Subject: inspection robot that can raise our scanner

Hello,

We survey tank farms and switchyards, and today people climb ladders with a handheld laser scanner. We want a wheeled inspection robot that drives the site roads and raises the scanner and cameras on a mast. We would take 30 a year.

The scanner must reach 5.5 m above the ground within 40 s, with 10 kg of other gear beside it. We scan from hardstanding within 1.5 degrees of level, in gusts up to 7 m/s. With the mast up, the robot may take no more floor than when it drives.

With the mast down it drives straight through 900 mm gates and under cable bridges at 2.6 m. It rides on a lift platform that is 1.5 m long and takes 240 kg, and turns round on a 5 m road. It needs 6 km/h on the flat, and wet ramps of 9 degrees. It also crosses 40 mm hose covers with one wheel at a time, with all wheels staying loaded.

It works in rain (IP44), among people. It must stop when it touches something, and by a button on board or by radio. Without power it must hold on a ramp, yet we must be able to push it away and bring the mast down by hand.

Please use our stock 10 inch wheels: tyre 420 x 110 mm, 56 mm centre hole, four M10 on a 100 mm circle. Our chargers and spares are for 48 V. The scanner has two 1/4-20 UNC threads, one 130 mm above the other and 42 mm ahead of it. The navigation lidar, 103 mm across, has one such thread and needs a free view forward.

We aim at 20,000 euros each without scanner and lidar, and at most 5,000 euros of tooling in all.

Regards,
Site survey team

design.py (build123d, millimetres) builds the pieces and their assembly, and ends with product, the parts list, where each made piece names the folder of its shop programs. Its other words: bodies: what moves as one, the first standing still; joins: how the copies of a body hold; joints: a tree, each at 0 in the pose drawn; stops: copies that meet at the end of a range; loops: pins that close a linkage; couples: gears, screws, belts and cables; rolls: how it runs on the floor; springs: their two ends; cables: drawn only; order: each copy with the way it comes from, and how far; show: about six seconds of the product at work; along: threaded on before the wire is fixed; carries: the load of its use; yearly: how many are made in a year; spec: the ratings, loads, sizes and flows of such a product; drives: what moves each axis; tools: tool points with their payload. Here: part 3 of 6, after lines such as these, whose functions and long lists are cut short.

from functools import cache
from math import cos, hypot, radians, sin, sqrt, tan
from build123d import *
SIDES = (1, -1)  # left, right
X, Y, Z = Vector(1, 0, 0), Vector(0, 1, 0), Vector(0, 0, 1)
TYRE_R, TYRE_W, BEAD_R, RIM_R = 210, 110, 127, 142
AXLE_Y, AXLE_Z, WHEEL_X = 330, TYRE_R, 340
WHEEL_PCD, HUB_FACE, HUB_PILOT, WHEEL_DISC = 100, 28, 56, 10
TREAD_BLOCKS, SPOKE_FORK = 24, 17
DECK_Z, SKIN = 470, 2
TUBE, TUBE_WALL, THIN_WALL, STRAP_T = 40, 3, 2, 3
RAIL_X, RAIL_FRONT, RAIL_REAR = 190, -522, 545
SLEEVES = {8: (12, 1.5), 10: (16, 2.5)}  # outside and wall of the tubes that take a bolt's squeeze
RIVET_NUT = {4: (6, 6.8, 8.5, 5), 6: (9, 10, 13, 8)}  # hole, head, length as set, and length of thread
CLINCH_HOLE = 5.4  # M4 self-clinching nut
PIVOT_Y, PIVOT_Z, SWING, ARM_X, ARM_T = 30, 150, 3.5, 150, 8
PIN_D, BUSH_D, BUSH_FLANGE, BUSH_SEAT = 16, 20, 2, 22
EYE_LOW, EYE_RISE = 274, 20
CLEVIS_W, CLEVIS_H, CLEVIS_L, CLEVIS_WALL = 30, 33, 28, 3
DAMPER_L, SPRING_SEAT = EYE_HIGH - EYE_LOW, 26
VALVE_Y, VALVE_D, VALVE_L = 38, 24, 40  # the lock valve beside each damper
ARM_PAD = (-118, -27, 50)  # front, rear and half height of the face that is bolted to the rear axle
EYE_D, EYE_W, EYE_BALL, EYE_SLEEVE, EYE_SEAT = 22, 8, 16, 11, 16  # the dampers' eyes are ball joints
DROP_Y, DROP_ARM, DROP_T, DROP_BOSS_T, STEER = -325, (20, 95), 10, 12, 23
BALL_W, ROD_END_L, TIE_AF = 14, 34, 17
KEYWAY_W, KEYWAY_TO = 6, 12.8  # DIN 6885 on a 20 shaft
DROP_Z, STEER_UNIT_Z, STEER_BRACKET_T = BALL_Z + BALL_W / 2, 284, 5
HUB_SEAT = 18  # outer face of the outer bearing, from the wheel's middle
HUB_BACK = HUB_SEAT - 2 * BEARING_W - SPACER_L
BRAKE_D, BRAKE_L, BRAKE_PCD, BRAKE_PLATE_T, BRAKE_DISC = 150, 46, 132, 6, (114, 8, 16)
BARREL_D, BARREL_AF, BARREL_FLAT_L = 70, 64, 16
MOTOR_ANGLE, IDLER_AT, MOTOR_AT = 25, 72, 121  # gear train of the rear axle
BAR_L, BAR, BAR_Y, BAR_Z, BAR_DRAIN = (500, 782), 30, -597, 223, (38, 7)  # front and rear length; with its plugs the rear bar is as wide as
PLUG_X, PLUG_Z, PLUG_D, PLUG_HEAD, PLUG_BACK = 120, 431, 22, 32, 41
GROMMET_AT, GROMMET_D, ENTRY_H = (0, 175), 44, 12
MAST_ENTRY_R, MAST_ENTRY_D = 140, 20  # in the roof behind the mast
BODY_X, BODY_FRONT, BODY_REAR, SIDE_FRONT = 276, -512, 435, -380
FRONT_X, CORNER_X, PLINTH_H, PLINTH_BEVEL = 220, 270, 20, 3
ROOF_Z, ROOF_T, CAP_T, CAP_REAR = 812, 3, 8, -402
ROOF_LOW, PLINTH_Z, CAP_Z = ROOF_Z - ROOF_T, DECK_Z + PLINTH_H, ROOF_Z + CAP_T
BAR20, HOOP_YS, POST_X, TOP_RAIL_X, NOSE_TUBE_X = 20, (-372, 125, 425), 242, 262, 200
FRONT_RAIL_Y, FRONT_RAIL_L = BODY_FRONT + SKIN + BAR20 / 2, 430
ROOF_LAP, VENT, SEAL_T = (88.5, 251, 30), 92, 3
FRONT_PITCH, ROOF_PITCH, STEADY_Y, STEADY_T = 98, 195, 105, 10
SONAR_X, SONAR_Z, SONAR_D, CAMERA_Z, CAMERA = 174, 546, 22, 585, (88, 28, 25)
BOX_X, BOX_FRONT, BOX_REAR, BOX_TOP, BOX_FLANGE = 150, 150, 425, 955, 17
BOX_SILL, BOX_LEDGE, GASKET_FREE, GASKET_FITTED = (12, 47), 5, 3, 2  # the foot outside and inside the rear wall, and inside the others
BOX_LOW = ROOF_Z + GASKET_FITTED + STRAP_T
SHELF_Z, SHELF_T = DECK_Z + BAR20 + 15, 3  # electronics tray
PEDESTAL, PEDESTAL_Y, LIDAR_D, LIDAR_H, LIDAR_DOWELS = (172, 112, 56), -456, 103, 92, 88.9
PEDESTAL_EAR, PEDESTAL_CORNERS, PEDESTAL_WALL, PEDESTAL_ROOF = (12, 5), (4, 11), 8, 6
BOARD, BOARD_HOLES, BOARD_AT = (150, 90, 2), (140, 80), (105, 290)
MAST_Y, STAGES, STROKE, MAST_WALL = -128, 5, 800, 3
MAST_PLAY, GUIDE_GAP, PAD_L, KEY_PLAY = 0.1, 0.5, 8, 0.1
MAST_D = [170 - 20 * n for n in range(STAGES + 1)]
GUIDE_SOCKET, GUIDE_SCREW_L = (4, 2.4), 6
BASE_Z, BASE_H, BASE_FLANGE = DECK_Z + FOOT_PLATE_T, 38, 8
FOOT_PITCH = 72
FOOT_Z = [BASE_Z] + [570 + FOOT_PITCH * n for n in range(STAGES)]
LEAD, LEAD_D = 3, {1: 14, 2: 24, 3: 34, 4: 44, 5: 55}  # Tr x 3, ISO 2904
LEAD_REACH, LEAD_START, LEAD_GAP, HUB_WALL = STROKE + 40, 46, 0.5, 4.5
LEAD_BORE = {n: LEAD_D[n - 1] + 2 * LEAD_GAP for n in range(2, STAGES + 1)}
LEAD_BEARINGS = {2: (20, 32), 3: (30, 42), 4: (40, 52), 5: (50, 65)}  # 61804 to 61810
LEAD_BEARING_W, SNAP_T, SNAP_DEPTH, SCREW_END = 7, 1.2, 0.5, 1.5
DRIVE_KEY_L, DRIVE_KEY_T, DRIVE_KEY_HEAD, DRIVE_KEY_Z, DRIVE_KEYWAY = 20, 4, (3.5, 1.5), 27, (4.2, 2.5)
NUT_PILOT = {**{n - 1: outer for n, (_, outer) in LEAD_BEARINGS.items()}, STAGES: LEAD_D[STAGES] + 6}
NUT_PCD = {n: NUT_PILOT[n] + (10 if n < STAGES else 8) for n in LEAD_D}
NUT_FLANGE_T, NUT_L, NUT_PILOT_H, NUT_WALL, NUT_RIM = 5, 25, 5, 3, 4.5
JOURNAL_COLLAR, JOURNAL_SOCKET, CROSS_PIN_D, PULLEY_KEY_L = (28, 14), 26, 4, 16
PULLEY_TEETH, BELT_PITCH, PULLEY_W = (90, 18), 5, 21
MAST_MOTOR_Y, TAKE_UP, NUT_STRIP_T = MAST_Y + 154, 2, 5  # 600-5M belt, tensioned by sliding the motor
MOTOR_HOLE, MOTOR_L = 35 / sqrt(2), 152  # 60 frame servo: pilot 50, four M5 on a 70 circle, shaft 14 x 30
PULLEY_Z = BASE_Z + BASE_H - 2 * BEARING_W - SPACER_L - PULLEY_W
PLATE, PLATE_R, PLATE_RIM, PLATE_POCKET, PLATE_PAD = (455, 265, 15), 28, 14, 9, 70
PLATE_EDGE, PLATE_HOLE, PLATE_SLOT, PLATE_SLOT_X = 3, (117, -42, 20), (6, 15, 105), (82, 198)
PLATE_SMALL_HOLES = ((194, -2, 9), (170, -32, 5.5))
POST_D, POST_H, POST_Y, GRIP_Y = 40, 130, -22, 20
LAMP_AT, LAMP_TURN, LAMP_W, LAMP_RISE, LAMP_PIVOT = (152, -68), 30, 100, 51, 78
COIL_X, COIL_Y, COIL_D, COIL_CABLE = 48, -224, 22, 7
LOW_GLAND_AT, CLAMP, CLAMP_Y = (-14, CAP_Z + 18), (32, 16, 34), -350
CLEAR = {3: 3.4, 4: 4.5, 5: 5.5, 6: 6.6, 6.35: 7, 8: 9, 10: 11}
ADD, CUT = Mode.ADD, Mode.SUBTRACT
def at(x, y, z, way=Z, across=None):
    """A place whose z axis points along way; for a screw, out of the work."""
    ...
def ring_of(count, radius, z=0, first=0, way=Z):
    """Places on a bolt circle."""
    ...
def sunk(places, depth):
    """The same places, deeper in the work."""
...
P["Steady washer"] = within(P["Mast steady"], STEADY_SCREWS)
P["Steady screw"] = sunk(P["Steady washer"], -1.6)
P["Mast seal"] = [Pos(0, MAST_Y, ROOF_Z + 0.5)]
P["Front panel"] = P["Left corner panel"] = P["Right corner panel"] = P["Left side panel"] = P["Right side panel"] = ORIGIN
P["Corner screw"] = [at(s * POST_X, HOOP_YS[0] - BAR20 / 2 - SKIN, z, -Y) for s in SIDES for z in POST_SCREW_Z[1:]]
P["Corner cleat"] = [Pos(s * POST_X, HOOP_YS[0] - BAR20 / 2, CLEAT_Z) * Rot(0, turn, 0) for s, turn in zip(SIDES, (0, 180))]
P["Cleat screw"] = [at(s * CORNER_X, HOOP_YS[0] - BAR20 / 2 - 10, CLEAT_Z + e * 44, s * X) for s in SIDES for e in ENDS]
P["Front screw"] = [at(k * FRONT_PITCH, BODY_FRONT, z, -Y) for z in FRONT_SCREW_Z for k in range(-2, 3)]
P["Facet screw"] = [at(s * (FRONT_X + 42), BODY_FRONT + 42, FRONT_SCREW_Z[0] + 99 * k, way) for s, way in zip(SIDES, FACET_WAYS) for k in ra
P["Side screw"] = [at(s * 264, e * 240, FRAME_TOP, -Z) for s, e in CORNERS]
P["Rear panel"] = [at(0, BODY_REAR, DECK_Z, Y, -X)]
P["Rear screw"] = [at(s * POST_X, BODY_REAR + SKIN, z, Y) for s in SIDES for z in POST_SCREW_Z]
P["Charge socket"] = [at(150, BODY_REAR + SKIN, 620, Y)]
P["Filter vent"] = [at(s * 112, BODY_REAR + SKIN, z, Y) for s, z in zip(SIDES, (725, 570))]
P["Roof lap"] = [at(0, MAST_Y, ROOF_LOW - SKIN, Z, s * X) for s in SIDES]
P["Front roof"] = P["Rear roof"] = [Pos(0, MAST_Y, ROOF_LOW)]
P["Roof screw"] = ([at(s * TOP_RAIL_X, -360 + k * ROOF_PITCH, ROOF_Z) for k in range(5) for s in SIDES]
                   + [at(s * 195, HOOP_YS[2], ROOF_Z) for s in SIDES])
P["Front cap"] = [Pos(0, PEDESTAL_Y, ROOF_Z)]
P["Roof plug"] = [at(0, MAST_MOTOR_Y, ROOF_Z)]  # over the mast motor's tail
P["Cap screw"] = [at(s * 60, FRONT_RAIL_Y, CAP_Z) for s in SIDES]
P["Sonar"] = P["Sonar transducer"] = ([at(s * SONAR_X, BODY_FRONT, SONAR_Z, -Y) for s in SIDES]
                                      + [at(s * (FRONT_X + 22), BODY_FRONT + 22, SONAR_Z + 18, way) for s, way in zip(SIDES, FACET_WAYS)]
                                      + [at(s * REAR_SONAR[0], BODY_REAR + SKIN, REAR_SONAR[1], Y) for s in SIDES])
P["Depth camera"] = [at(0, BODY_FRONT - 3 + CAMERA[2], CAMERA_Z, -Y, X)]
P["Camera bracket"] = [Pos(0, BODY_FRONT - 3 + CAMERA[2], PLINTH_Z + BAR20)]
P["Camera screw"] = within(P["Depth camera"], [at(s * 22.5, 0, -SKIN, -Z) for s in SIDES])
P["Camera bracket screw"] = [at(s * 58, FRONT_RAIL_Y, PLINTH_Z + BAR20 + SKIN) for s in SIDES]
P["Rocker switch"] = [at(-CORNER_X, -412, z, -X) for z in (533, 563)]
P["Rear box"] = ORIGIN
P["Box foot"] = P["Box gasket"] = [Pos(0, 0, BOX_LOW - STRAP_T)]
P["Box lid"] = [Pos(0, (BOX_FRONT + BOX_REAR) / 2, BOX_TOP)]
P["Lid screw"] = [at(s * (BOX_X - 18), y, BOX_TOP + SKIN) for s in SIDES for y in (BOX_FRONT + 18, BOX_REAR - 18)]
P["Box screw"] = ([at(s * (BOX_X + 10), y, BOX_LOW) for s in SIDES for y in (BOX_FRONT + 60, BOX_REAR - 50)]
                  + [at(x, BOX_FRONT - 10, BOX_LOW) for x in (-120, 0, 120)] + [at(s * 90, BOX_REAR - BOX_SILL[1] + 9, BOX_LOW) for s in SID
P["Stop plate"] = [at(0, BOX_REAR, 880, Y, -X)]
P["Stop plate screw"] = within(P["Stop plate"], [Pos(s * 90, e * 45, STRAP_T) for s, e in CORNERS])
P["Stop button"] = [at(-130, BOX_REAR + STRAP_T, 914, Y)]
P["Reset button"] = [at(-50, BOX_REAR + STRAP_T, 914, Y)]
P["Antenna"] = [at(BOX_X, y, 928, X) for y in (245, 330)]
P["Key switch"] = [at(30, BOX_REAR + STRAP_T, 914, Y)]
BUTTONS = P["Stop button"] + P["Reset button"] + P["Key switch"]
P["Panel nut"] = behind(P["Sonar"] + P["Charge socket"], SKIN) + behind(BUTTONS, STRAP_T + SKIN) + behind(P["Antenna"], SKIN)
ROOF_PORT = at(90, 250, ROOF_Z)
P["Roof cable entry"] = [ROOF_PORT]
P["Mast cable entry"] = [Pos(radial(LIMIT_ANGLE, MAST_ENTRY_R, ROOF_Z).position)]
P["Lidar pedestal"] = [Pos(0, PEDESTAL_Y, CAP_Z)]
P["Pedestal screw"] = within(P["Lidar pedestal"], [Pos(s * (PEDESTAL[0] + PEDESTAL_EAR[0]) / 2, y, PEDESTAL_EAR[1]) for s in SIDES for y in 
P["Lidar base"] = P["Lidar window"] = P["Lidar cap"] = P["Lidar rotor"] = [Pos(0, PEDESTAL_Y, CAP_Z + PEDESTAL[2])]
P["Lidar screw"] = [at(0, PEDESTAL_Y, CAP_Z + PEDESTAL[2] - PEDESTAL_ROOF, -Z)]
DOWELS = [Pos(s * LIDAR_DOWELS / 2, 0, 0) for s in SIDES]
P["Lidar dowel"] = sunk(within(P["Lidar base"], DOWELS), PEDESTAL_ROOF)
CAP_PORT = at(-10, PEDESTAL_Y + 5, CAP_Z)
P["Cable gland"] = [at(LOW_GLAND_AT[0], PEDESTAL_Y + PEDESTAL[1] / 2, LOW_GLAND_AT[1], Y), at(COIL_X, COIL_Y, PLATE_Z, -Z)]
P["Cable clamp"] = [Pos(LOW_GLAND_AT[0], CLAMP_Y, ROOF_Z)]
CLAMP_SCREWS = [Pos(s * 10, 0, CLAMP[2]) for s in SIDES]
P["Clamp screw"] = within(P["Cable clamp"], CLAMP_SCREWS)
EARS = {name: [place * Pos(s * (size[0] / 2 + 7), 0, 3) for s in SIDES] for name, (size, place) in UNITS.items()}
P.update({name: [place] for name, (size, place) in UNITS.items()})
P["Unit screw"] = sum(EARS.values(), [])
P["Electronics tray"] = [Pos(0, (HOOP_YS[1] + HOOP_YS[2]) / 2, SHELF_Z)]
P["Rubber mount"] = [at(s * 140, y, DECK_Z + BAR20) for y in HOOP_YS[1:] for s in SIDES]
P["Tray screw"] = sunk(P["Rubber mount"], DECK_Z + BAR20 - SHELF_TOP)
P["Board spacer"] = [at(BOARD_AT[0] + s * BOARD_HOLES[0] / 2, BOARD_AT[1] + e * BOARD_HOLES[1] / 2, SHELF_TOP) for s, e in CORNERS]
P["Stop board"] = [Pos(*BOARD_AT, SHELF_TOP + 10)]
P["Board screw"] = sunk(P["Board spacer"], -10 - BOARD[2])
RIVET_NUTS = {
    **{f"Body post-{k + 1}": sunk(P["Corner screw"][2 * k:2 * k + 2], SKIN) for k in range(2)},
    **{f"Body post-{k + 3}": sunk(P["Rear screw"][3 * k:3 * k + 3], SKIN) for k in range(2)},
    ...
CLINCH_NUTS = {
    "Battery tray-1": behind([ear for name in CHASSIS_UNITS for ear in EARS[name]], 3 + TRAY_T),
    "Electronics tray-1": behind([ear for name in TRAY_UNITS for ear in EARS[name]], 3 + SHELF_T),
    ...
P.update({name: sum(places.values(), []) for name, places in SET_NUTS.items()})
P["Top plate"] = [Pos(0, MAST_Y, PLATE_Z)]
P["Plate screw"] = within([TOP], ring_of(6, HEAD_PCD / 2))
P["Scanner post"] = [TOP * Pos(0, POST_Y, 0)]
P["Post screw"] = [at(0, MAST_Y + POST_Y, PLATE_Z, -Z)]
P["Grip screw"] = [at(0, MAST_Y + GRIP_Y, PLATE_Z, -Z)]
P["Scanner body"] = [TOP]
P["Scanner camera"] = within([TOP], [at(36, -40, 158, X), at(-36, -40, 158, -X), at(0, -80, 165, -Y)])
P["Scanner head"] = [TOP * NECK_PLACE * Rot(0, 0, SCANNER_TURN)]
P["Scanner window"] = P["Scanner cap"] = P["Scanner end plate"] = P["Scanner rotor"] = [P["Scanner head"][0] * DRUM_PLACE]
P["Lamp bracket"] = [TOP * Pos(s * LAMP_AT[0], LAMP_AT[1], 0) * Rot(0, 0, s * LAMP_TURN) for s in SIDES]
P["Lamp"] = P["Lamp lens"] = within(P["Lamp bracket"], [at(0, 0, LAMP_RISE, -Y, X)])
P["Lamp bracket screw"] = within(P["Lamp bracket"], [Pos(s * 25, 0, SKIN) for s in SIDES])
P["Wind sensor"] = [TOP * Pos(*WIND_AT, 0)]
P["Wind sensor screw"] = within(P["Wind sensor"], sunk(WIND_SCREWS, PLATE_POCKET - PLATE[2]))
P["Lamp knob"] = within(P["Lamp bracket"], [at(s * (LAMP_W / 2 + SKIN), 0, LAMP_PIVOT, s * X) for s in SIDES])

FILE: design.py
# ---------------------------------------------------------------- top plate


def make_top_plate():
    """Pocketed from below, round a pad for the mast's head; its slots and holes take a payload's screws and leads."""
    home, (length, width, t), rim, (slot, front, rear) = P["Top plate"][0], PLATE, PLATE_RIM, PLATE_SLOT
    with BuildPart() as part:
        block(-length / 2, length / 2, -width / 2, width / 2, 0, t, PLATE_R)
        fillet(part.edges().filter_by(Plane.XY), PLATE_EDGE)
        for s in SIDES:
            block(s * PLATE_PAD, s * (length / 2 - rim), rim - width / 2, width / 2 - rim, 0, PLATE_POCKET, PLATE_R - rim, CUT)
        with BuildSketch():
            with Locations([(s * x, (front + rear) / 2) for s in SIDES for x in PLATE_SLOT_X]):
                SlotCenterToCenter(rear - front, slot, 90)
        extrude(amount=t, mode=CUT)
        holes([at(s * PLATE_HOLE[0], PLATE_HOLE[1], t) for s in SIDES], PLATE_HOLE[2], t + 1)
        for x, y, d in PLATE_SMALL_HOLES:
            holes([at(x, y, t)], d, t + 1)
        holes(P["Plate screw"], CLEAR[6], t + 1, home)
        holes(P["Wind sensor screw"], CLEAR[5], t, home)
        holes(P["Post screw"] + P["Grip screw"], 7, t + 1, home)
        holes(sunk(P["Lamp bracket screw"], SKIN), 5, t, home)
        holes(sunk(EARS["Splitter"], 3), 4, t, home)
        holes(P["Cable gland"][1:], 16, t + 1, home)
    return part.part


def make_scanner_post():
    r = POST_D / 2
    with BuildPart() as part:
        turned([(7, 0), (r - 1, 0), (r, 1), (r, POST_H - 1), (r - 1, POST_H), (7, POST_H)])
    return part.part


def make_lamp_bracket():
    x, top = LAMP_W / 2 + SKIN, LAMP_PIVOT + 14
    with BuildPart() as part:
        folded(SKIN, [(-x, -15, 0), (-x, 15, 0), (x, 15, 0), (x, -15, 0)],
               *[[(s * x, -15, 0), (s * x, 15, 0), (s * x, 15, top - 8), (s * x, 7, top), (s * x, -7, top), (s * x, -15, top - 8)] for s in SIDES])
        holes(P["Lamp bracket screw"][:2] + P["Lamp knob"][:2], CLEAR[5], 3, P["Lamp bracket"][0])
    return part.part


# ---------------------------------------------------------------- body frame


def body_tube(copy, length, plane, through=(), d=0):
    """20 x 20 x 2 tube with the seats of that copy's rivet nuts, and holes of diameter d through both walls."""
    name, number = copy.split("-")
    home = P[name][int(number) - 1]
    with BuildPart() as part:
        box_tube(BAR20, BAR20, THIN_WALL, length, plane)
        rivet_seats(RIVET_NUTS.get(copy, ()), 4, THIN_WALL, home)
        if through:
            holes(through, d, BAR20 + 1, home)
    return part.part


def make_floor_tube():
    """Its sleeves drop through the upper wall and stand on the lower."""
    with BuildPart() as part:
        add(body_tube("Floor tube-2", 2 * POST_X + BAR20, Plane.YZ, P["Body bolt"][2:4], 8.5))
        holes(P["Floor sleeve"][2:4], SLEEVES[8][0] + 0.2, THIN_WALL + 1, P["Floor tube"][1])
    return part.part


def make_body_post():
    return body_tube("Body post-3", ROOF_LOW - DECK_Z - 2 * BAR20, Plane.XY)


def make_middle_post():
    return body_tube("Middle post-1", ROOF_LOW - DECK_Z - 2 * BAR20, Plane.XY)


def make_roof_tube():
    return body_tube("Roof tube-3", 2 * POST_X + BAR20, Plane.YZ)


def make_top_rail():
    return body_tube("Top rail-1", HOOP_YS[2] - HOOP_YS[0] + BAR20, Plane.XZ)


def make_steady_tube():
    return body_tube("Steady tube-1", 2 * TOP_RAIL_X + BAR20, Plane.YZ)


def make_nose_tube():
    return body_tube("Nose tube-1", HOOP_YS[0] - FRONT_RAIL_Y - BAR20, Plane.XZ)


def make_upper_front_rail():
    return body_tube("Upper front rail-1", FRONT_RAIL_L, Plane.YZ)


def make_lower_front_rail():
    return body_tube("Lower front rail-1", FRONT_RAIL_L, Plane.YZ, P["Plinth screw"], CLEAR[6])


def make_mast_steady():
    """One of two halves that hold the outer tube under the roof; its wide holes let it be set against the tube."""
    with BuildPart() as part:
        block(-115, 115, 0.5, STEADY_Y + 11, 0, STEADY_T, 5)
        boss(Location(), MAST_D[0] + 0.4, 0, STEADY_T, CUT)
        holes(STEADY_SCREWS, 6, STEADY_T + 1)
    return part.part


def make_electronics_tray():
    home = P["Electronics tray"][0]
    with BuildPart() as part:
        block(-222, 222, -159, 159, 0, SHELF_T, 8)
        holes(P["Tray screw"], CLEAR[4], 4, home)
        holes(P["Grommet"], GROMMET_D, 4, home)
        holes(P["Board spacer"], 3, 4, home)
        holes(CLINCH_NUTS["Electronics tray-1"], CLINCH_HOLE, 4, home)
    return part.part


def make_stop_board():
    """The fuses of the 24 V rail and of the stop circuit, and the lamps' relay"""
    with BuildPart() as part:
        block(-BOARD[0] / 2, BOARD[0] / 2, -BOARD[1] / 2, BOARD[1] / 2, 0, BOARD[2])
        holes(P["Board screw"], 3.2, 3, P["Stop board"][0])
    return part.part


# ---------------------------------------------------------------- body panels


def front_outline(proud, rear, shift=0):
    """The body's chamfered front in plan, that far proud of the panels, back to y = rear."""
    x, y, corner = CORNER_X + proud, BODY_FRONT - proud, FRONT_X + round(0.4 * proud, 1)
    return both_sides([(x, rear - shift), (x, y + x - corner - shift), (corner, y - shift)])


def make_plinth():
    rear = HOOP_YS[0] - BAR20 / 2 - 1
    with BuildPart() as part:
        prism(front_outline(5, rear) + front_outline(-28, rear)[::-1], PLINTH_H, r=4)
        chamfer(part.edges().group_by(Axis.Z)[-1], PLINTH_BEVEL)
        holes(sunk(P["Plinth screw"], BAR20), CLEAR[6], PLINTH_H + 1, P["Plinth"][0])
    return part.part


def make_front_panel():
    x, y, low, top = FRONT_X, BODY_FRONT, PLINTH_Z, ROOF_Z
    with BuildPart() as part:
        folded(SKIN, [(-x, y, low), (x, y, low), (x, y, top), (-x, y, top)],
               *[[(s * x, y, low), (s * x, y, top), (s * (x + FACET_CUT), y + FACET_CUT, top), (s * (x + FACET_CUT), y + FACET_CUT, low)] for s in SIDES])
        holes(P["Front screw"] + P["Facet screw"], CLEAR[4], 3)
        holes(P["Sonar"][:4], SONAR_D + 0.4, 3)
        w, h = CAMERA[0] / 2 + 0.5, CAMERA[1] / 2 + 0.5
        prism([(-w, -h), (w, -h), (w, h), (-w, h)], 8, Plane(P["Depth camera"][0]).offset(CAMERA[2] - 7), r=2, mode=CUT)
    return part.part


def make_corner_cleat():
    """Joins a corner panel's rear edge to the post."""
    home, x, half = P["Corner cleat"][0], CORNER_X - SKIN - POST_X, 62
    with BuildPart() as part:
        folded(SKIN, [(-10, 0, -half), (-10, 0, half), (x, 0, half), (x, 0, -half)], [(x, 0, -half), (x, 0, half), (x, -18, half), (x, -18, -half)])
        holes(P["Corner screw"][:2], CLEAR[4], 3, home)
        holes(CLINCH_NUTS["Corner cleat-1"], CLINCH_HOLE, 3, home)
    return part.part


def corner_panel(side):
    """Closes the side ahead of the side panel, and laps behind the front panel's facet."""
    x, rear, low, top = side * CORNER_X, HOOP_YS[0] - BAR20 / 2, PLINTH_Z, ROOF_LOW
    front, lap = BODY_FRONT + CORNER_X - FRONT_X + SKIN * sqrt(2), 15
    with BuildPart() as part:
        folded(SKIN, [(x, front, low), (x, rear, low), (x, rear, top), (x, front, top)][::side],
               [(x, front, low), (x, front, top), (x - side * lap, front - lap, top), (x - side * lap, front - lap, low)])
        holes(P["Cleat screw"], CLEAR[4], 3)
        holes(sunk(P["Facet screw"], SKIN), CLINCH_HOLE, 3)
        for place in P["Rocker switch"] if side < 0 else ():
            prism([(-11, -15), (11, -15), (11, 15), (-11, 15)], 4, Plane(place).offset(-3), mode=CUT)
    return part.part


def make_left_corner_panel():
    return corner_panel(1)


def make_right_corner_panel():
    return corner_panel(-1)


def side_panel(side):
    x, inner, front, rear, low, top = side * BODY_X, side * (POST_X + 11), SIDE_FRONT, BODY_REAR, DECK_Z, ROOF_LOW
    with BuildPart() as part:
        folded(SKIN, [(x, front, low), (x, rear, low), (x, rear, top), (x, front, top)][::side],
               *[[(x, front, z), (x, rear, z), (inner, rear, z), (inner, front, z)] for z in (low, top)],
               [(x, front, low + 8), (x, front, top - 26), (x - side * 14, front, top - 26), (x - side * 14, front, low + 8)])
        holes(sunk(P["Roof screw"][:10], ROOF_T), CLEAR[4], 3)
        holes(sunk(P["Side screw"], SKIN), CLINCH_HOLE, 3)
    return part.part


def make_left_side_panel():
    return side_panel(1)


def make_right_side_panel():
    return side_panel(-1)


def make_rear_panel():
    """Takes two filter vents, two sonars and the charging socket"""
    home = P["Rear panel"][0]
    with BuildPart() as part:
        block(-BODY_X, BODY_X, 0, ROOF_LOW - DECK_Z, 0, SKIN, 2)
        holes(P["Rear screw"], CLEAR[4], 3, home)
        holes(P["Charge socket"] + P["Sonar"][4:], SONAR_D + 0.4, 3, home)
        with BuildSketch():
            with Locations([(-place.position.X, place.position.Z - DECK_Z) for place in P["Filter vent"]]):
                Rectangle(VENT, VENT)
        extrude(amount=SKIN, mode=CUT)
    return part.part


def make_front_roof():
    home, x = P["Front roof"][0], BODY_X - SKIN
    inside = front_outline(-2.3, SIDE_FRONT - 12, MAST_Y)
    with BuildPart() as part:
        prism([(x, -0.3), (x, SIDE_FRONT - MAST_Y - 2), *inside, (-x, SIDE_FRONT - MAST_Y - 2), (-x, -0.3)], ROOF_T)
        boss(Location(), MAST_D[0] + 4, 0, ROOF_T, CUT)
        holes(P["Roof screw"][:4] + sunk(P["Cap screw"], CAP_T), CLEAR[4], 4, home)
        holes(sunk([CAP_PORT], CAP_T), 44, 4, home)
        holes(CLINCH_NUTS["Front roof-1"], CLINCH_HOLE, 4, home)
    return part.part


def make_rear_roof():
    home, x = P["Rear roof"][0], BODY_X - SKIN
    with BuildPart() as part:
        block(-x, x, 0.3, BODY_REAR + 5 - MAST_Y, 0, ROOF_T, 2)
        boss(Location(), MAST_D[0] + 4, 0, ROOF_T, CUT)
        holes(P["Roof screw"][4:], CLEAR[4], 4, home)
        holes(CLINCH_NUTS["Rear roof-1"], CLINCH_HOLE, 4, home)
        holes([ROOF_PORT], GROMMET_D, 4, home)
        holes(P["Mast cable entry"], MAST_ENTRY_D, 4, home)
        holes(P["Roof plug"], PLUG_D, 4, home)
    return part.part


def make_roof_lap():
    """Bonded under the front roof, it laps under the rear one and closes their seam"""
    inner, outer, width = ROOF_LAP
    with BuildPart() as part:
        block(inner, outer, -width / 2, width / 2, 0, SKIN, 2)
    return part.part


def make_front_cap():
    home = P["Front cap"][0]
    with BuildPart() as part:
        prism(front_outline(2, CAP_REAR, PEDESTAL_Y), CAP_T, r=5)
        countersunk(P["Cap screw"], 4, CAP_T + 1, home)
        holes(sunk(P["Pedestal screw"], PEDESTAL_EAR[1]), 4, CAP_T + 1, home)
        holes([CAP_PORT], 44, CAP_T + 1, home)
    return part.part

def make_camera_bracket():
    home, top = P["Camera bracket"][0], CAMERA_Z + 12 - PLINTH_Z - BAR20
    with BuildPart() as part:
        folded(SKIN, [(-68, -18, 0), (-68, SKIN, 0), (68, SKIN, 0), (68, -18, 0)],
               [(-68, SKIN, 0), (68, SKIN, 0), (68, SKIN, 16), (34, SKIN, top), (-34, SKIN, top), (-68, SKIN, 16)])
        holes(P["Camera bracket screw"], CLEAR[4], 3, home)
        holes(P["Camera screw"], CLEAR[3], 3, home)
        holes([at(0, SKIN, top - 14, Y)], 12, 3)
    return part.part


def make_rear_box():
    """Its four corners are welded shut, and its lower edge is welded all round to its foot."""
    x, front, rear, top = BOX_X, BOX_FRONT, BOX_REAR, BOX_TOP
    plan = [(x, front), (x, rear), (-x, rear), (-x, front)]
    walls = [[(*plan[k - 1], top), (*plan[k], top), (*plan[k], BOX_LOW), (*plan[k - 1], BOX_LOW)] for k in range(4)]
    with BuildPart() as part:
        folded(SKIN, [(*p, top) for p in plan], *walls)
        block(30 - x, x - 30, front + 30, rear - 30, top - SKIN, top, 10, CUT)
        holes(CLINCH_NUTS["Rear box-1"], CLINCH_HOLE, 3)
        holes(sunk(BUTTONS, STRAP_T) + P["Antenna"], 22.5, 3)
    return part.part


def box_ring(z0, z1):
    """A closed frame under the four walls of the rear box; its two rear screws are reached through the lid."""
    outside, inside = BOX_SILL
    with BuildPart() as part:
        block(-BOX_X - BOX_FLANGE, BOX_X + BOX_FLANGE, BOX_FRONT - BOX_FLANGE, BOX_REAR + outside, z0, z1, 5)
        block(BOX_LEDGE - BOX_X, BOX_X - BOX_LEDGE, BOX_FRONT + BOX_LEDGE, BOX_REAR - inside, z0, z1, 5, CUT)
        holes(P["Box screw"], CLEAR[4], STRAP_T + GASKET_FREE + 1, P["Box foot"][0])
    return part.part


def make_box_foot():
    return box_ring(0, STRAP_T)


def make_box_gasket():
    """Closed-cell foam, as free: the foot presses it on the roof by a third"""
    return box_ring(-GASKET_FREE, 0)


def make_box_lid():
    half = (BOX_REAR - BOX_FRONT) / 2
    with BuildPart() as part:
        block(-BOX_X, BOX_X, -half, half, 0, SKIN, 3)
        holes(P["Lid screw"], CLEAR[4], 3, P["Box lid"][0])
    return part.part


def make_stop_plate():
    home = P["Stop plate"][0]
    with BuildPart() as part:
        block(-BOX_X - 3, BOX_X + 3, -59, 64, 0, STRAP_T, 4)
        holes(P["Stop plate screw"], CLEAR[4], 4, home)
        holes(BUTTONS, 22.5, 4, home)
    return part.part


def make_lidar_pedestal():
    """Hollow; the lidar's and the coil's leads pass through it into the body."""
    home, (length, width, height) = P["Lidar pedestal"][0], PEDESTAL
    (ear, ear_t), (outer, inner), wall = PEDESTAL_EAR, PEDESTAL_CORNERS, PEDESTAL_WALL
    with BuildPart() as part:
        block(-length / 2, length / 2, -width / 2, width / 2, 0, height, outer)
        block(-length / 2 - ear, length / 2 + ear, -width / 2, width / 2, 0, ear_t, outer)
        block(wall - length / 2, length / 2 - wall, wall - width / 2, width / 2 - wall, 0, height - PEDESTAL_ROOF, inner, CUT)
        holes(P["Pedestal screw"], CLEAR[4], 6, home)
        holes([at(0, 0, height)], CLEAR[6.35], 7)
        holes([at(30, 0, height)], 14, 7)
        holes(sunk(DOWELS, -height), 4, 7)
        holes(P["Cable gland"][:1], 16, 9, home)
    return part.part


# ---------------------------------------------------------------- standard parts

HEX_AF = {5: 8, 8: 13, 10: 16, 16: 24, 22: 27}
SOCKET_AF = {3: 2, 4: 2.5, 5: 3, 6: 4, 6.35: 4.8, 8: 5, 10: 6}


def hexagon(across, z0, z1, mode=ADD):
    with BuildSketch(Plane.XY.offset(z0)) as sketch:
        RegularPolygon(across / 2, 6, major_radius=False)
    extrude(sketch.sketch, z1 - z0, mode=mode)


@cache
def make_screw(name):
    """A screw by its name: ISO 4762 cap, 7380 button, 10642 countersunk, 4017 hexagon, or an inch cap screw."""
    kind, size = name.split()[:2]
    d, length = (6.35, float(name.split()[-2])) if kind == "UNC" else map(float, size[1:].split("x"))
    r, shank = d / 2, [(0, -length), (0.39 * d, -length), (d / 2, 0.11 * d - length)]
    with BuildPart() as part:
        if kind == "ISO10642":
            top = 0
            turned([*shank, (r, -0.62 * d), (1.12 * d, 0), (0, 0)])
        elif kind == "ISO7380":
            head, top = {3: 2.85, 4: 3.8, 5: 4.75, 6: 5.25, 8: 7, 10: 8.75}[d], 0.55 * d
            turned([*shank, (r, 0), (head, 0), (head, 0.15 * top), (0.88 * head, 0.45 * top), (0.42 * head, top), (0, top)])
        elif kind == "ISO4017":
            turned([*shank, (r, 0), (0, 0)])
            hexagon(HEX_AF[d], 0, 0.65 * d)
        else:
            head, top = {3: 2.75, 4: 3.5, 5: 4.25, 6: 5, 6.35: 4.75, 8: 6.5, 10: 8}[d], d
            turned([*shank, (r, 0), (head, 0), (head, 0.9 * top), (head - 0.1 * d, top), (0, top)])
        if kind != "ISO4017":
            hexagon(SOCKET_AF[d], top - 0.35 * d, top, CUT)
    return part.part


@cache
def make_nut(d, height, collar=0):
    with BuildPart() as part:
        hexagon(HEX_AF[d], 0, height)
        if collar:
            turned([(0, height), (0.47 * HEX_AF[d], height), (0.4 * HEX_AF[d], height + collar), (0, height + collar)])
        boss(Location(), d, 0, height + collar, CUT)
    return part.part


@cache
def make_ring(inner, outer, z0, z1):
    with BuildPart() as part:
        boss(Location(), outer, z0, z1)
        if inner:
            boss(Location(), inner, z0, z1, CUT)
    return part.part


@cache
def make_bush():
    """Flanged sintered bronze bush 16 x 20 x 20; the flange stands on z = 0."""
    bore, seat = PIN_D / 2 + 0.025, BUSH_D / 2 + 0.015
    with BuildPart() as part:
        turned([(bore, -18), (seat - 0.4, -18), (seat, -17.5), (seat, 0), (14, 0), (14, BUSH_FLANGE), (bore, BUSH_FLANGE)])
    return part.part


def keyway(z0, z1, inner, outer, mode=CUT):
    """The room of a DIN 6885 key 6 x 6 on a 20 shaft."""
    block(inner, outer, -3, 3, z0, z1, mode=mode)


@cache
def make_key(z0, z1):
    with BuildPart() as part:
        keyway(z0, z1, 6.5, 12.5, ADD)
    return part.part


def make_cable_gland():
    with BuildPart() as part:
        turned([(3.5, -8), (8, -8), (8, 0), (7.6, 0), (7.6, 5.5), (10.6, 5.5), (10.6, 19), (7.6, 25), (3.5, 25)])
        hexagon(19, 0, 3.5)
        boss(Location(), 7, -8, 25, CUT)
    return part.part


def make_cable_clamp():
    """Takes the coil's pull ahead of the lower gland; its two halves are drawn as one"""
    length, width, height = CLAMP
    with BuildPart() as part:
        block(-length / 2, length / 2, -width / 2, width / 2, 0, height, 3)
        holes([at(0, width / 2, LOW_GLAND_AT[1] - ROOF_Z, Y)], COIL_CABLE, width + 1)
        holes(CLAMP_SCREWS, CLEAR[4], height + 1)
    return part.part


@cache
def make_grommet(hole, sheet):
    r = hole / 2
    with BuildPart() as part:
        turned([(r - 3, -sheet - 2), (r + 0.4, -sheet - 2), (r + 1, -sheet), (r, -sheet), (r, 0), (r + 3, 0), (r + 2, 2), (r - 3, 2)])
    return part.part


def make_cable_entry(sheet, ways, leads, hole=GROMMET_D):
    """Split to take leads with their plugs, it grips each in a hole of its own, and the sheet in its groove."""
    r = hole / 2
    with BuildPart() as part:
        turned([(0, -sheet - 3), (r - 1, -sheet - 3), (r + 1, -sheet), (r, -sheet), (r, 0), (r + 3, 0), (r + 3, 2), (r - 2, ENTRY_H), (0, ENTRY_H)])
        for way, d in zip(ways, leads):
            boss(way, d, -sheet - 3, ENTRY_H, CUT)
    return part.part


def make_guide_screw():
    with BuildPart() as part:
        turned([(0, -GUIDE_SCREW_L), (2, -GUIDE_SCREW_L), (3, 1 - GUIDE_SCREW_L), (3, -0.5), (2.5, 0), (0, 0)])
        hexagon(3, -2, 0, CUT)
    return part.part


def make_guide_pad():
    """Its slotted end slides in the tube. It is screwed out to the measured bore before the foot goes in, and locked with a threadlocker for plastics."""
    with BuildPart() as part:
        turned([(0, -PAD_L), (3.2, -PAD_L), (4, 0.8 - PAD_L), (4, -0.3), (3.7, 0), (0, 0)])
        block(-4, 4, -0.6, 0.6, -2, 0, mode=CUT)
    return part.part


def screw_bearing(n, ring):
    """The inner (0) or outer (1) ring of the thin bearing in which screw n stands; its balls are drawn as a rib on the inner ring"""
    (inner, outer), w = LEAD_BEARINGS[n], LEAD_BEARING_W
    back, face, gap = ((inner / 2, (inner + outer) / 4 - 0.05, 0), (outer / 2, (inner + outer) / 4, 0.03))[ring]
    with BuildPart() as part:
        turned([(back, 0), (face, 0), (face, 2 - gap), (face + 1, 2 - gap), (face + 1, w - 2 + gap), (face, w - 2 + gap), (face, w), (back, w)])
    return part.part


def snap_ring(n):
    groove = LEAD_BEARINGS[n][0] - 2 * SNAP_DEPTH
    with BuildPart() as part:
        add(make_ring(groove, groove + 4, -SNAP_T, 0))
        block(0, groove, -2, 2, -SNAP_T, 0, mode=CUT)
    return part.part


def make_rivet_nut(m):
    """Thin-head rivet nut; the fold that sets it behind the wall is not drawn"""
    hole, head, length, threaded = RIVET_NUT[m]
    r, bore = hole / 2, m / 2
    with BuildPart() as part:
        turned([(bore, -length), (r - 0.3, -length), (r, 0.5 - length), (r, r - head / 2), (head / 2, 0), (bore + 0.2, 0), (bore + 0.2, threaded - length), (bore, threaded - length)])
    return part.part


def make_clinch_nut():
    with BuildPart() as part:
        turned([(2, -0.9), (CLINCH_HOLE / 2, -0.9), (CLINCH_HOLE / 2, 0), (3.95, 0), (3.95, 2), (2, 2)])
    return part.part


def make_rubber_mount():
    with BuildPart() as part:
        turned([(0, -8), (2, -8), (2, 0), (9, 0), (9, 15), (2, 15), (2, 7), (0, 7)])
    return part.part


def make_board_spacer():
    with BuildPart() as part:
        hexagon(5.5, 0, 10)
        boss(Location(), 3, -6, 0)
        boss(Location(), 3, 3, 10, CUT)
    return part.part


def plug_shank(sheet):
    r = PLUG_D / 2
    turned([(r - 0.1, 0), (r - 0.1, -sheet), (r + 0.4, -sheet), (r - 0.5, -sheet - 4), (r - 1.2, -sheet - 4), (r - 1.2, 0)])


def make_nose_plug():
    half = PLUG_HEAD / 2
    with BuildPart() as part:
        block(-half, half, -half, half, 0, 4, 9)
        fillet(part.edges().group_by(Axis.Z)[-1], 3.5)
        plug_shank(SKIN)
    return part.part


def make_roof_plug():
    with BuildPart() as part:
        turned([(0, 3), (10, 2.6), (14, 1.2), (15, 0), (0, 0)])
        plug_shank(ROOF_T)
    return part.part


def make_bar_plug():
    with BuildPart() as part:
        block(-BAR / 2, BAR / 2, -BAR / 2, BAR / 2, 0, 4, 3)
        block(-13.02, 13.02, -13.02, 13.02, -14, 0, 1)
        block(-11, 11, -11, 11, -14, 0, 1, CUT)
    return part.part


# ---------------------------------------------------------------- wheels


def tyre_section(inset):
    """The carcass's outside, that far in, from bead to bead."""
    r, w = TYRE_R - inset, TYRE_W / 2 - inset
    with BuildSketch(Plane.XZ) as sketch:
        with BuildLine():
            Polyline((RIM_R + 1, 40 - inset), (BEAD_R, 40 - inset), (BEAD_R, inset - 40), (RIM_R + 1, inset - 40))
            for s in SIDES:
                ThreePointArc((RIM_R + 1, s * (40 - inset)), (160, s * (w - 2)), (r - 29, s * w))
            ThreePointArc((r - 29, w), (r, 0), (r - 29, -w))
        make_face()
        fillet(sketch.vertices().group_by(Axis.X)[-1], 8)
    return sketch.sketch


def make_tyre():
    """Scooter tread: a centre groove, swept shoulder grooves and dimples; the finest sipes are left out"""
    with BuildPart() as carcass:
        revolve(tyre_section(3.5), Axis.Z)
    cuts = []
    for s in SIDES:
        with BuildPart() as groove:
            with BuildSketch(Plane.YZ.offset(165)):
                with BuildLine():
                    sweep_line = ThreePointArc((-10, s * 14), (3, s * 34), (4, s * 60))
                SlotArc(sweep_line, 5)
                with Locations((-21, s * 27)):
                    Rectangle(11, 4.5)
            extrude(amount=50)
            add(carcass.part, mode=CUT)
        cuts += [solid.rotate(Axis.Z, k * 360 / TREAD_BLOCKS + s - 5, transform=True) for solid in groove.solids() for k in range(TREAD_BLOCKS)]
    with BuildPart() as part:
        revolve(tyre_section(0), Axis.Z)
        revolve(tyre_section(9), Axis.Z, mode=CUT)
        turned([(TYRE_R - 3.5, -2), (TYRE_R + 1, -2), (TYRE_R + 1, 2), (TYRE_R - 3.5, 2)], mode=CUT)
        add(cuts, mode=CUT)
    return part.part


def make_rim():
    """Cast wheel with four forked spokes."""
    half = [(BEAD_R - 9, 20), (BEAD_R, 28), (BEAD_R, 40), (RIM_R, 40), (RIM_R, 44), (RIM_R - 2, 45), (RIM_R - 7, 45), (BEAD_R - 3, 42)]
    tip, face = (RIM_R - 8) * Vector(cos(radians(SPOKE_FORK)), sin(radians(SPOKE_FORK))), HUB_FACE + WHEEL_DISC
    with BuildSketch() as spoke:
        with BuildLine():
            for s in SIDES:
                ThreePointArc((34, s * 8), (85, s * 15), (tip.X, s * (tip.Y + 3.5)))
                Line((tip.X, s * (tip.Y + 3.5)), (tip.X + 2, s * (tip.Y - 3.5)))
                ThreePointArc((tip.X + 2, s * (tip.Y - 3.5)), (95, s * 12), (62, 0))
            Line((34, 8), (34, -8))
        make_face()
    with BuildPart() as part:
        with BuildSketch(Plane.XZ):
            with BuildLine():
                Polyline((BEAD_R - 4, -34), *[(r, -z) for r, z in half[::-1]], *half, (BEAD_R - 4, 34))
                ThreePointArc((BEAD_R - 4, 34), (BEAD_R - 15, 0), (BEAD_R - 4, -34))
            make_face()
        revolve(axis=Axis.Z)
        boss(Location(), 124, HUB_FACE, face)
        with BuildSketch(Plane.XY.offset(HUB_FACE + 3)):
            with PolarLocations(0, 4):
                add(spoke.sketch)
        extrude(amount=15)
        boss(Rot(0, 0, 45) * at(BEAD_R - 11, 0, 14, (-1, 0, 0.7)), 8, 0, 30)  # valve
        boss(Location(), 74, face, 50, CUT)
        holes([at(0, 0, face)], HUB_PILOT + 0.2, WHEEL_DISC + 1)
        holes(WHEEL_BOLTS, CLEAR[10], WHEEL_DISC + 1)
    return part.part


def make_hub_cap():
    face = HUB_FACE + WHEEL_DISC
    with BuildPart() as part:
        turned([(24, face), (37, face), (37, face + 6), (30, face + 12), (14, face + 14), (12, face + 17), (0, face + 17), (0, face + 8), (24, face + 8)])
        holes(ring_of(8, 40, face + 17, 0), 18, 18)  # flutes
        holes([at(0, 0, face + 17)], 8, 2)
    return part.part

# ---------------------------------------------------------------- rear axle, dampers and steering


def make_axle_case():
    motor, ends, (front, rear, half) = GEAR_LINE * MOTOR_AT, [at(0, 0, 0, s * X) for s in SIDES], ARM_PAD
    with BuildPart() as part:
        link([(0, 0, 72), (motor.Y, motor.Z, 55)], 90, Plane.YZ.offset(-45))
        for s, end in zip(SIDES, ends):
            turned([(0, 45), (40, 45), (25, 75), (25, 252), (33, 260), (33, 296), (0, 296)], end)
            prism([(front, -half), (front, half), (rear, half), (0, 24), (0, -24), (rear, -half)], ARM_T, Plane.YZ.offset(s * (ARM_X + ARM_T) - ARM_T / 2), r=5)
            for x in (RAIL_X - CLEVIS_W / 2 + 1.5, RAIL_X + CLEVIS_W / 2 - 1.5):
                link([(0, 0, 20), (0, EYE_LOW - AXLE_Z, 13)], 3, Plane.YZ.offset(s * x - 1.5))
        link([(0, 0, 64), (motor.Y, motor.Z, 47)], 76, Plane.YZ.offset(-38), CUT)
        for end in ends:
            turned([(0, 30), (20.03, 30), (20.03, 46), (19, 46), (19, 268), (26, 268), (26, 297), (0, 297)], end, CUT)
        boss(at(*(GEAR_LINE * IDLER_AT), X), 12.06, -42.2, 42.2, CUT)
        boss(at(*motor, X), 12.06, -42.2, 46, CUT)
        holes(sunk(P["Axle bolt"], 0), CLEAR[10], ARM_T + 1, P["Axle case"][0])
        holes(P["Damper bolt"][6:], 8.2, CLEVIS_W + 1, P["Axle case"][0])
    return part.part


def make_differential():
    """Crown wheel and cage; the teeth of this bought unit are not drawn"""
    with BuildPart() as part:
        turned([(12.55, -44), (20, -44), (20, -37.8), (27, -37.8), (27, 18), (59.8, 18), (59.8, 32), (27, 32), (27, 37.8), (20, 37.8), (20, 44), (12.55, 44),
                (12.55, 20), (0, 20), (0, -20), (12.55, -20)])
    return part.part


def make_idler_gear():
    with BuildPart() as part:
        turned([(0, -42), (6, -42), (6, -12), (41.8, -12), (41.8, 2), (9, 2), (9, 18), (12, 18), (12, 32), (6, 32), (6, 42), (0, 42)])
    return part.part


def make_drive_rotor():
    with BuildPart() as part:
        turned([(0, -42), (6, -42), (6, -12), (7, -12), (7, 2), (6, 2), (6, 65), (29, 65), (29, 165), (6, 165), (6, 242), (0, 242)])
    return part.part


def make_drive_stator():
    with BuildPart() as part:
        turned([(6.03, 45), (55, 45), (55, 58), (50, 58), (50, 178), (55, 178), (55, 190), (6.03, 190), (6.03, 170), (29.5, 170), (29.5, 60), (6.03, 60)])
        with BuildSketch(Plane.XY.offset(58)):
            with PolarLocations(52, 20):
                Rectangle(6, 3)
        extrude(amount=120)
        block(45, 68, -20, 20, 100, 150, 3)
    return part.part


def make_drive_brake():
    """Its release lever points to the tail; it is drawn shut and in one with the case"""
    with BuildPart() as part:
        boss(Location(), 96, 190, 228)
        block(-6, 6, -110, 0, 205, 213, 2)
        boss(at(0, -105, 209, -Y), 20, 0, 25)
        boss(Location(), 12.1, 190, 228, CUT)
    return part.part


def make_half_shaft():
    with BuildPart() as part:
        inner = 20.1 - WHEEL_X
        turned([(0, inner), (12.5, inner), (12.5, HUB_BACK), (9.99, HUB_BACK), (9.99, HUB_SEAT - 1), (8, HUB_SEAT - 1), (8, HUB_SEAT + 25), (0, HUB_SEAT + 25)])
        keyway(-28, 8, 6.5, 13)
    return part.part


def make_axle_seal():
    """Lip seal 25 x 52 x 7, with its lip as free."""
    z = 287 - WHEEL_X
    with BuildPart() as part:
        turned([(26.1, z), (26.1, z + 7), (13.5, z + 7), (13.5, z + 4), (11.3, z + 2), (13, z), (15.5, z), (15.5, z + 5), (24, z + 5), (24, z)])
    return part.part


PISTON = (75, 82)  # its lower and upper face, above the lower eye


def damper_eye(z):
    boss(at(0, 0, z, X), EYE_D, -EYE_W / 2, EYE_W / 2)
    add(Pos(0, 0, z) * Rot(0, 90, 0) * Solid.make_sphere(EYE_BALL / 2 + 0.03), mode=CUT)


def make_damper_ball():
    """With its two spacers; the bolt clamps them in the clevis."""
    half = CLEVIS_W / 2 - CLEVIS_WALL
    spacer = [(0, half), (EYE_SEAT / 2, half), (EYE_SEAT / 2, half - 2), (EYE_SLEEVE / 2, half - 4)]
    with BuildPart() as part:
        Sphere(EYE_BALL / 2)
        turned([*spacer, *[(r, -z) for r, z in reversed(spacer)]])
        boss(Location(), 8.1, -half, half, CUT)
    return part.part


def make_damper_rod():
    with BuildPart() as part:
        turned([(0, 9), (7, 9), (7, SPRING_SEAT - 4), (24, SPRING_SEAT - 4), (24, SPRING_SEAT), (5, SPRING_SEAT), (5, PISTON[0]), (9.95, PISTON[0]), (9.95, PISTON[1]), (0, PISTON[1])])
        damper_eye(0)
    return part.part


def make_damper_body():
    """The oil passes through the valve at its side, which shuts without current and then holds the rod both ways."""
    seat, low, top = DAMPER_L - SPRING_SEAT, PISTON[0] - DROOP, PISTON[1] + BUMP
    with BuildPart() as part:
        turned([(5.04, low - 6), (14, low - 6), (14, seat), (24, seat), (24, seat + 4), (7, seat + 4), (7, DAMPER_L - 9), (0, DAMPER_L - 9), (0, top), (10, top), (10, low), (5.04, low)])
        link([(0, 0, 14), (0, VALVE_Y, VALVE_D / 2)], 8, Plane.XY.offset(seat))
        boss(Pos(0, VALVE_Y, 0), VALVE_D, seat - VALVE_L, seat)
        damper_eye(DAMPER_L)
    return part.part


def make_steering_unit():
    """Worm case, motor and angle sensor."""
    worm = at(0, -45, 40, X)
    with BuildPart() as part:
        block(-55, 55, -42, 42, 0, 62, 10)
        turned([(0, -58), (24, -58), (24, 48), (38, 52), (38, 60), (36, 60), (36, 150), (30, 155), (0, 155)], worm)
        boss(Location(), 48, 62, 78)
        boss(Location(), 24.06, 0, 55.1, CUT)
        holes(sunk(P["Steering unit screw"], STEER_BRACKET_T), 6, 14, P["Steering unit"][0])
    return part.part


def make_steering_shaft():
    end, shoulder = DROP_Z + 0.3 - STEER_UNIT_Z, DROP_Z + DROP_T + DROP_BOSS_T - STEER_UNIT_Z
    with BuildPart() as part:
        turned([(4, end), (9.99, end), (9.99, shoulder), (12, shoulder), (12, 55), (0, 55), (0, end + 18), (4, end + 18)])
        block(-3, 3, 6.5, 13, end, shoulder, mode=CUT)
    return part.part


def make_rod_end():
    with BuildPart() as part:
        boss(Location(), 28, -5.25, 5.25)
        boss(at(0, 0, 0, X), 10, 12, ROD_END_L + 17)
        Sphere(9.53, mode=CUT)
    return part.part


def make_rod_end_ball():
    with BuildPart() as part:
        Sphere(9.5)
        Box(20, 20, BALL_W, mode=Mode.INTERSECT)
        Cylinder(5.02, 20, mode=CUT)
    return part.part


def make_front_brake():
    """Coil, springs and armature in a sealed case. Its release lever is reached from inboard; it is drawn shut and in one with the case"""
    r, (disc, low, high) = BRAKE_D / 2, BRAKE_DISC
    bore, room = BARREL_D / 2 + 3, disc / 2 + 1
    with BuildPart() as part:
        turned([(bore, 0), (r, 0), (r, BRAKE_L - 2), (r - 2, BRAKE_L), (bore, BRAKE_L), (bore, high + 0.1), (room, high + 0.1), (room, low - 0.1), (bore, low - 0.1)])
        lever = Rot(0, 0, -30)
        link([(r - 4, 0, 8), (r + 19, 0, 6)], 6, Plane(lever).offset(4))
        boss(lever * Pos(r + 19, 0, 0), 10, -25, 4)
        holes(sunk(BRAKE_SCREWS, BRAKE_PLATE_T), 6, 13)
    return part.part


def make_brake_disc():
    disc, low, high = BRAKE_DISC
    with BuildSketch(Plane.XY.offset(low)) as bore:
        Circle(BARREL_D / 2 + 0.05)
        Rectangle(BARREL_AF + 0.1, disc, mode=Mode.INTERSECT)
    with BuildPart() as part:
        boss(Location(), disc, low, high)
        extrude(bore.sketch, high - low, mode=CUT)
    return part.part


# ---------------------------------------------------------------- mast drive
# The teeth of belt and pulleys are not drawn

PULLEY_R = [round(teeth * BELT_PITCH / 6.2832 - 0.57, 1) for teeth in PULLEY_TEETH]
LEAD_SEAT = PULLEY_Z - BASE_Z - BASE_H
LEAD_TAIL, TAIL_RELIEF = LEAD_SEAT - 24, (6.5, LEAD_SEAT - 3, LEAD_SEAT + 1)
LEAD_TOP = {n: LEAD_REACH + (FOOT_PITCH if n > 1 else FOOT_Z[1] - BASE_Z - BASE_H) for n in MOVING}
LEAD_LOW = {n: LEAD_START if n > 1 else JOURNAL_COLLAR[1] + 4 for n in MOVING}
KEYWAY_L, MOTOR_SHAFT = LEAD_REACH - DRIVE_KEY_Z + DRIVE_KEY_L / 2 + 5, -30


def drive_keyways(n):
    """Two keyways along screw n, open at its top, in which the next screw's keys slide."""
    (width, depth), r = DRIVE_KEYWAY, LEAD_D[n] / 2
    for s in SIDES:
        with BuildSketch(Plane.YZ.offset(s * (r - depth))) as sketch:
            with Locations((0, LEAD_TOP[n] - KEYWAY_L / 2)):
                SlotCenterToCenter(KEYWAY_L, width, 90)
        extrude(sketch.sketch, s * depth, dir=X, mode=CUT)


def make_screw_journal():
    """Runs in the base's two bearings, and stands by its collar on the upper one's inner ring; the first screw is pinned in its socket."""
    (collar, top), (root, start, neck) = JOURNAL_COLLAR, TAIL_RELIEF
    with BuildPart() as part:
        turned([(0, LEAD_TAIL), (6.5, LEAD_TAIL), (8, LEAD_TAIL + 1.5), (8, start), (root, start), (root, neck), (9.5, neck), (10, neck + 0.5), (10, 0),
                (collar / 2, 0), (collar / 2, top - 0.5), (collar / 2 - 0.5, top), (0, top)])
        holes([at(0, 0, top)], LEAD_D[1], JOURNAL_SOCKET, point=True)
        holes([CROSS_PIN], CROSS_PIN_D, collar + 1)
        with BuildSketch(Plane.YZ.offset(6.5)):
            with Locations((0, LEAD_SEAT + PULLEY_W / 2)):
                SlotCenterToCenter(PULLEY_KEY_L, KEYWAY_W, 90)
        extrude(amount=5, mode=CUT)
    return part.part


def make_lead_screw():
    """The solid first screw."""
    r, low, top = LEAD_D[1] / 2, JOURNAL_COLLAR[1] - JOURNAL_SOCKET + 2, LEAD_TOP[1]
    with BuildPart() as part:
        turned([(0, low), (r - 0.5, low), (r, low + 0.5), (r, top - 2), (r - 2, top), (0, top)])
        holes([CROSS_PIN], CROSS_PIN_D, JOURNAL_COLLAR[0])
        drive_keyways(1)
    return part.part


def hollow_screw(n):
    """Stands by its hub on the bearing in the foot under it; the two keys in that hub slide along the screw that drives it."""
    r, bore, top, journal = LEAD_D[n] / 2, LEAD_BORE[n] / 2, LEAD_TOP[n], LEAD_BEARINGS[n][0] / 2
    hub, shoulder, groove = bore + HUB_WALL, NUT_PILOT_H + LEAD_BEARING_W, NUT_PILOT_H - SNAP_T - 0.1
    with BuildPart() as part:
        turned([(bore, SCREW_END), (journal - 0.5, SCREW_END), (journal, SCREW_END + 0.5), (journal, groove), (journal - SNAP_DEPTH, groove), (journal - SNAP_DEPTH, NUT_PILOT_H),
                (journal, NUT_PILOT_H), (journal, shoulder), (hub, shoulder), (hub, LEAD_START - 4), (r, LEAD_START - 3), (r, top - 2), (r - 2, top), (bore, top)])
        with BuildSketch(Plane.YZ):
            with Locations((0, DRIVE_KEY_Z)):
                SlotCenterToCenter(DRIVE_KEY_L, DRIVE_KEY_T + 0.1, 90)
        extrude(amount=hub, both=True, mode=CUT)
        if n < STAGES:
            drive_keyways(n)
    return part.part


def make_lead_screw_2():
    return hollow_screw(2)


def make_lead_screw_3():
    return hollow_screw(3)


def make_lead_screw_4():
    return hollow_screw(4)


def make_lead_screw_5():
    return hollow_screw(5)


def make_drive_key():
    """Bonded in a slot of a hollow screw's hub; its head lies on the hub, where the foot shuts it in, and its tongue spans six turns of the thread."""
    half, (ear, head), tongue = DRIVE_KEY_L / 2, DRIVE_KEY_HEAD, HUB_WALL + LEAD_GAP + DRIVE_KEYWAY[1] - 0.3
    with BuildPart() as part:
        prism(both_sides([(half - 1, -tongue), (half, 1 - tongue), (half, 0), (half + ear, 0), (half + ear, head)]), DRIVE_KEY_T, Plane.XZ.offset(-DRIVE_KEY_T / 2))
    return part.part


def lead_nut(n):
    """Flanged bronze nut, packed with grease; its pilot centres it in the foot, and carries the next screw's bearing by its outer ring."""
    bore, flange, pilot = LEAD_D[n] / 2, NUT_PCD[n] / 2 + NUT_RIM, NUT_PILOT[n] / 2 - 0.03
    body, recess = bore + NUT_WALL, pilot - 2
    with BuildPart() as part:
        turned([(bore + 0.5, -NUT_L), (body - 0.5, -NUT_L), (body, 0.5 - NUT_L), (body, -NUT_FLANGE_T), (flange, -NUT_FLANGE_T), (flange, 0), (pilot, 0), (pilot, NUT_PILOT_H - 0.5),
                (pilot - 0.5, NUT_PILOT_H), (recess, NUT_PILOT_H), (recess, 0), (bore + 0.5, 0), (bore, -0.5), (bore, 0.5 - NUT_L)])
        holes(NUT_SCREWS[n], CLEAR[4], NUT_FLANGE_T + 0.1, P[f"Foot {n}"][0])
        if n == STAGES:  # a flat lets it pass the key
            block(-flange, flange, -flange, -key_notch(n)[1], -NUT_FLANGE_T, 0, mode=CUT)
    return part.part


def make_lead_nut():
    return lead_nut(1)


def make_lead_nut_2():
    return lead_nut(2)


def make_lead_nut_3():
    return lead_nut(3)


def make_lead_nut_4():
    return lead_nut(4)


def make_lead_nut_5():
    return lead_nut(5)


def make_screw_pulley():
    r = PULLEY_R[0]
    with BuildPart() as part:
        turned([(10.01, 0), (20, 0), (20, 7), (r - 8, 7), (r - 8, 1), (r, 1), (r, PULLEY_W - 1), (r - 8, PULLEY_W - 1), (r - 8, 14), (20, 14), (20, PULLEY_W), (10.01, PULLEY_W)])
        keyway(0, PULLEY_W, 0, KEYWAY_TO)
    return part.part


def make_motor_pulley():
    r, floor = PULLEY_R[1], BASE_Z + MOTOR_SHAFT - PULLEY_Z
    with BuildPart() as part:
        turned([(2.75, -2), (r + 3, -2), (r + 3, 2), (r, 2), (r, PULLEY_W - 2), (r + 3, PULLEY_W - 2), (r + 3, PULLEY_W), (7.01, PULLEY_W), (7.01, floor), (2.75, floor)])
        block(5.52, 8, -5, 5, 0, PULLEY_W)
    return part.part

def make_belt():
    span = MAST_MOTOR_Y - MAST_Y
    with BuildPart() as part:
        link([(0, 0, PULLEY_R[0] + 2), (0, span, PULLEY_R[1] + 2)], 15, Plane.XY.offset(3))
        link([(0, 0, PULLEY_R[0]), (0, span, PULLEY_R[1])], 15, Plane.XY.offset(3), CUT)
    return part.part


def make_mast_motor():
    with BuildPart() as part:
        block(-30, 30, -30, 30, 0, 130, 3)
        holes(sunk(ring_of(4, 38, 7, 45), -123), 16, 123)
        boss(Location(), 50, -3, 0)
        boss(Location(), 54, 130, MOTOR_L)
        block(-9, 9, 30, 38, 104, 126, 2)
        turned([(0, -4), (7.03, -4), (7.03, 12), (15.5, 12), (15.5, 82), (7.03, 82), (7.03, MOTOR_L), (0, MOTOR_L)], mode=CUT)
        holes(MOTOR_SCREWS, CLEAR[5], 8)
    return part.part


def make_mast_motor_rotor():
    """A 10 mm socket on its tail, through the plug in the roof, winds the mast down without power."""
    with BuildPart() as part:
        turned([(2.5, MOTOR_SHAFT), (7, MOTOR_SHAFT), (7, 12.1), (15, 12.1), (15, 81.9), (7, 81.9), (7, MOTOR_L), (0, MOTOR_L), (0, MOTOR_SHAFT + 14), (2.5, MOTOR_SHAFT + 14)])
        hexagon(10, MOTOR_L, MOTOR_L + 12)
        block(5.5, 8, -5, 5, MOTOR_SHAFT, MOTOR_SHAFT + 22, mode=CUT)
    return part.part
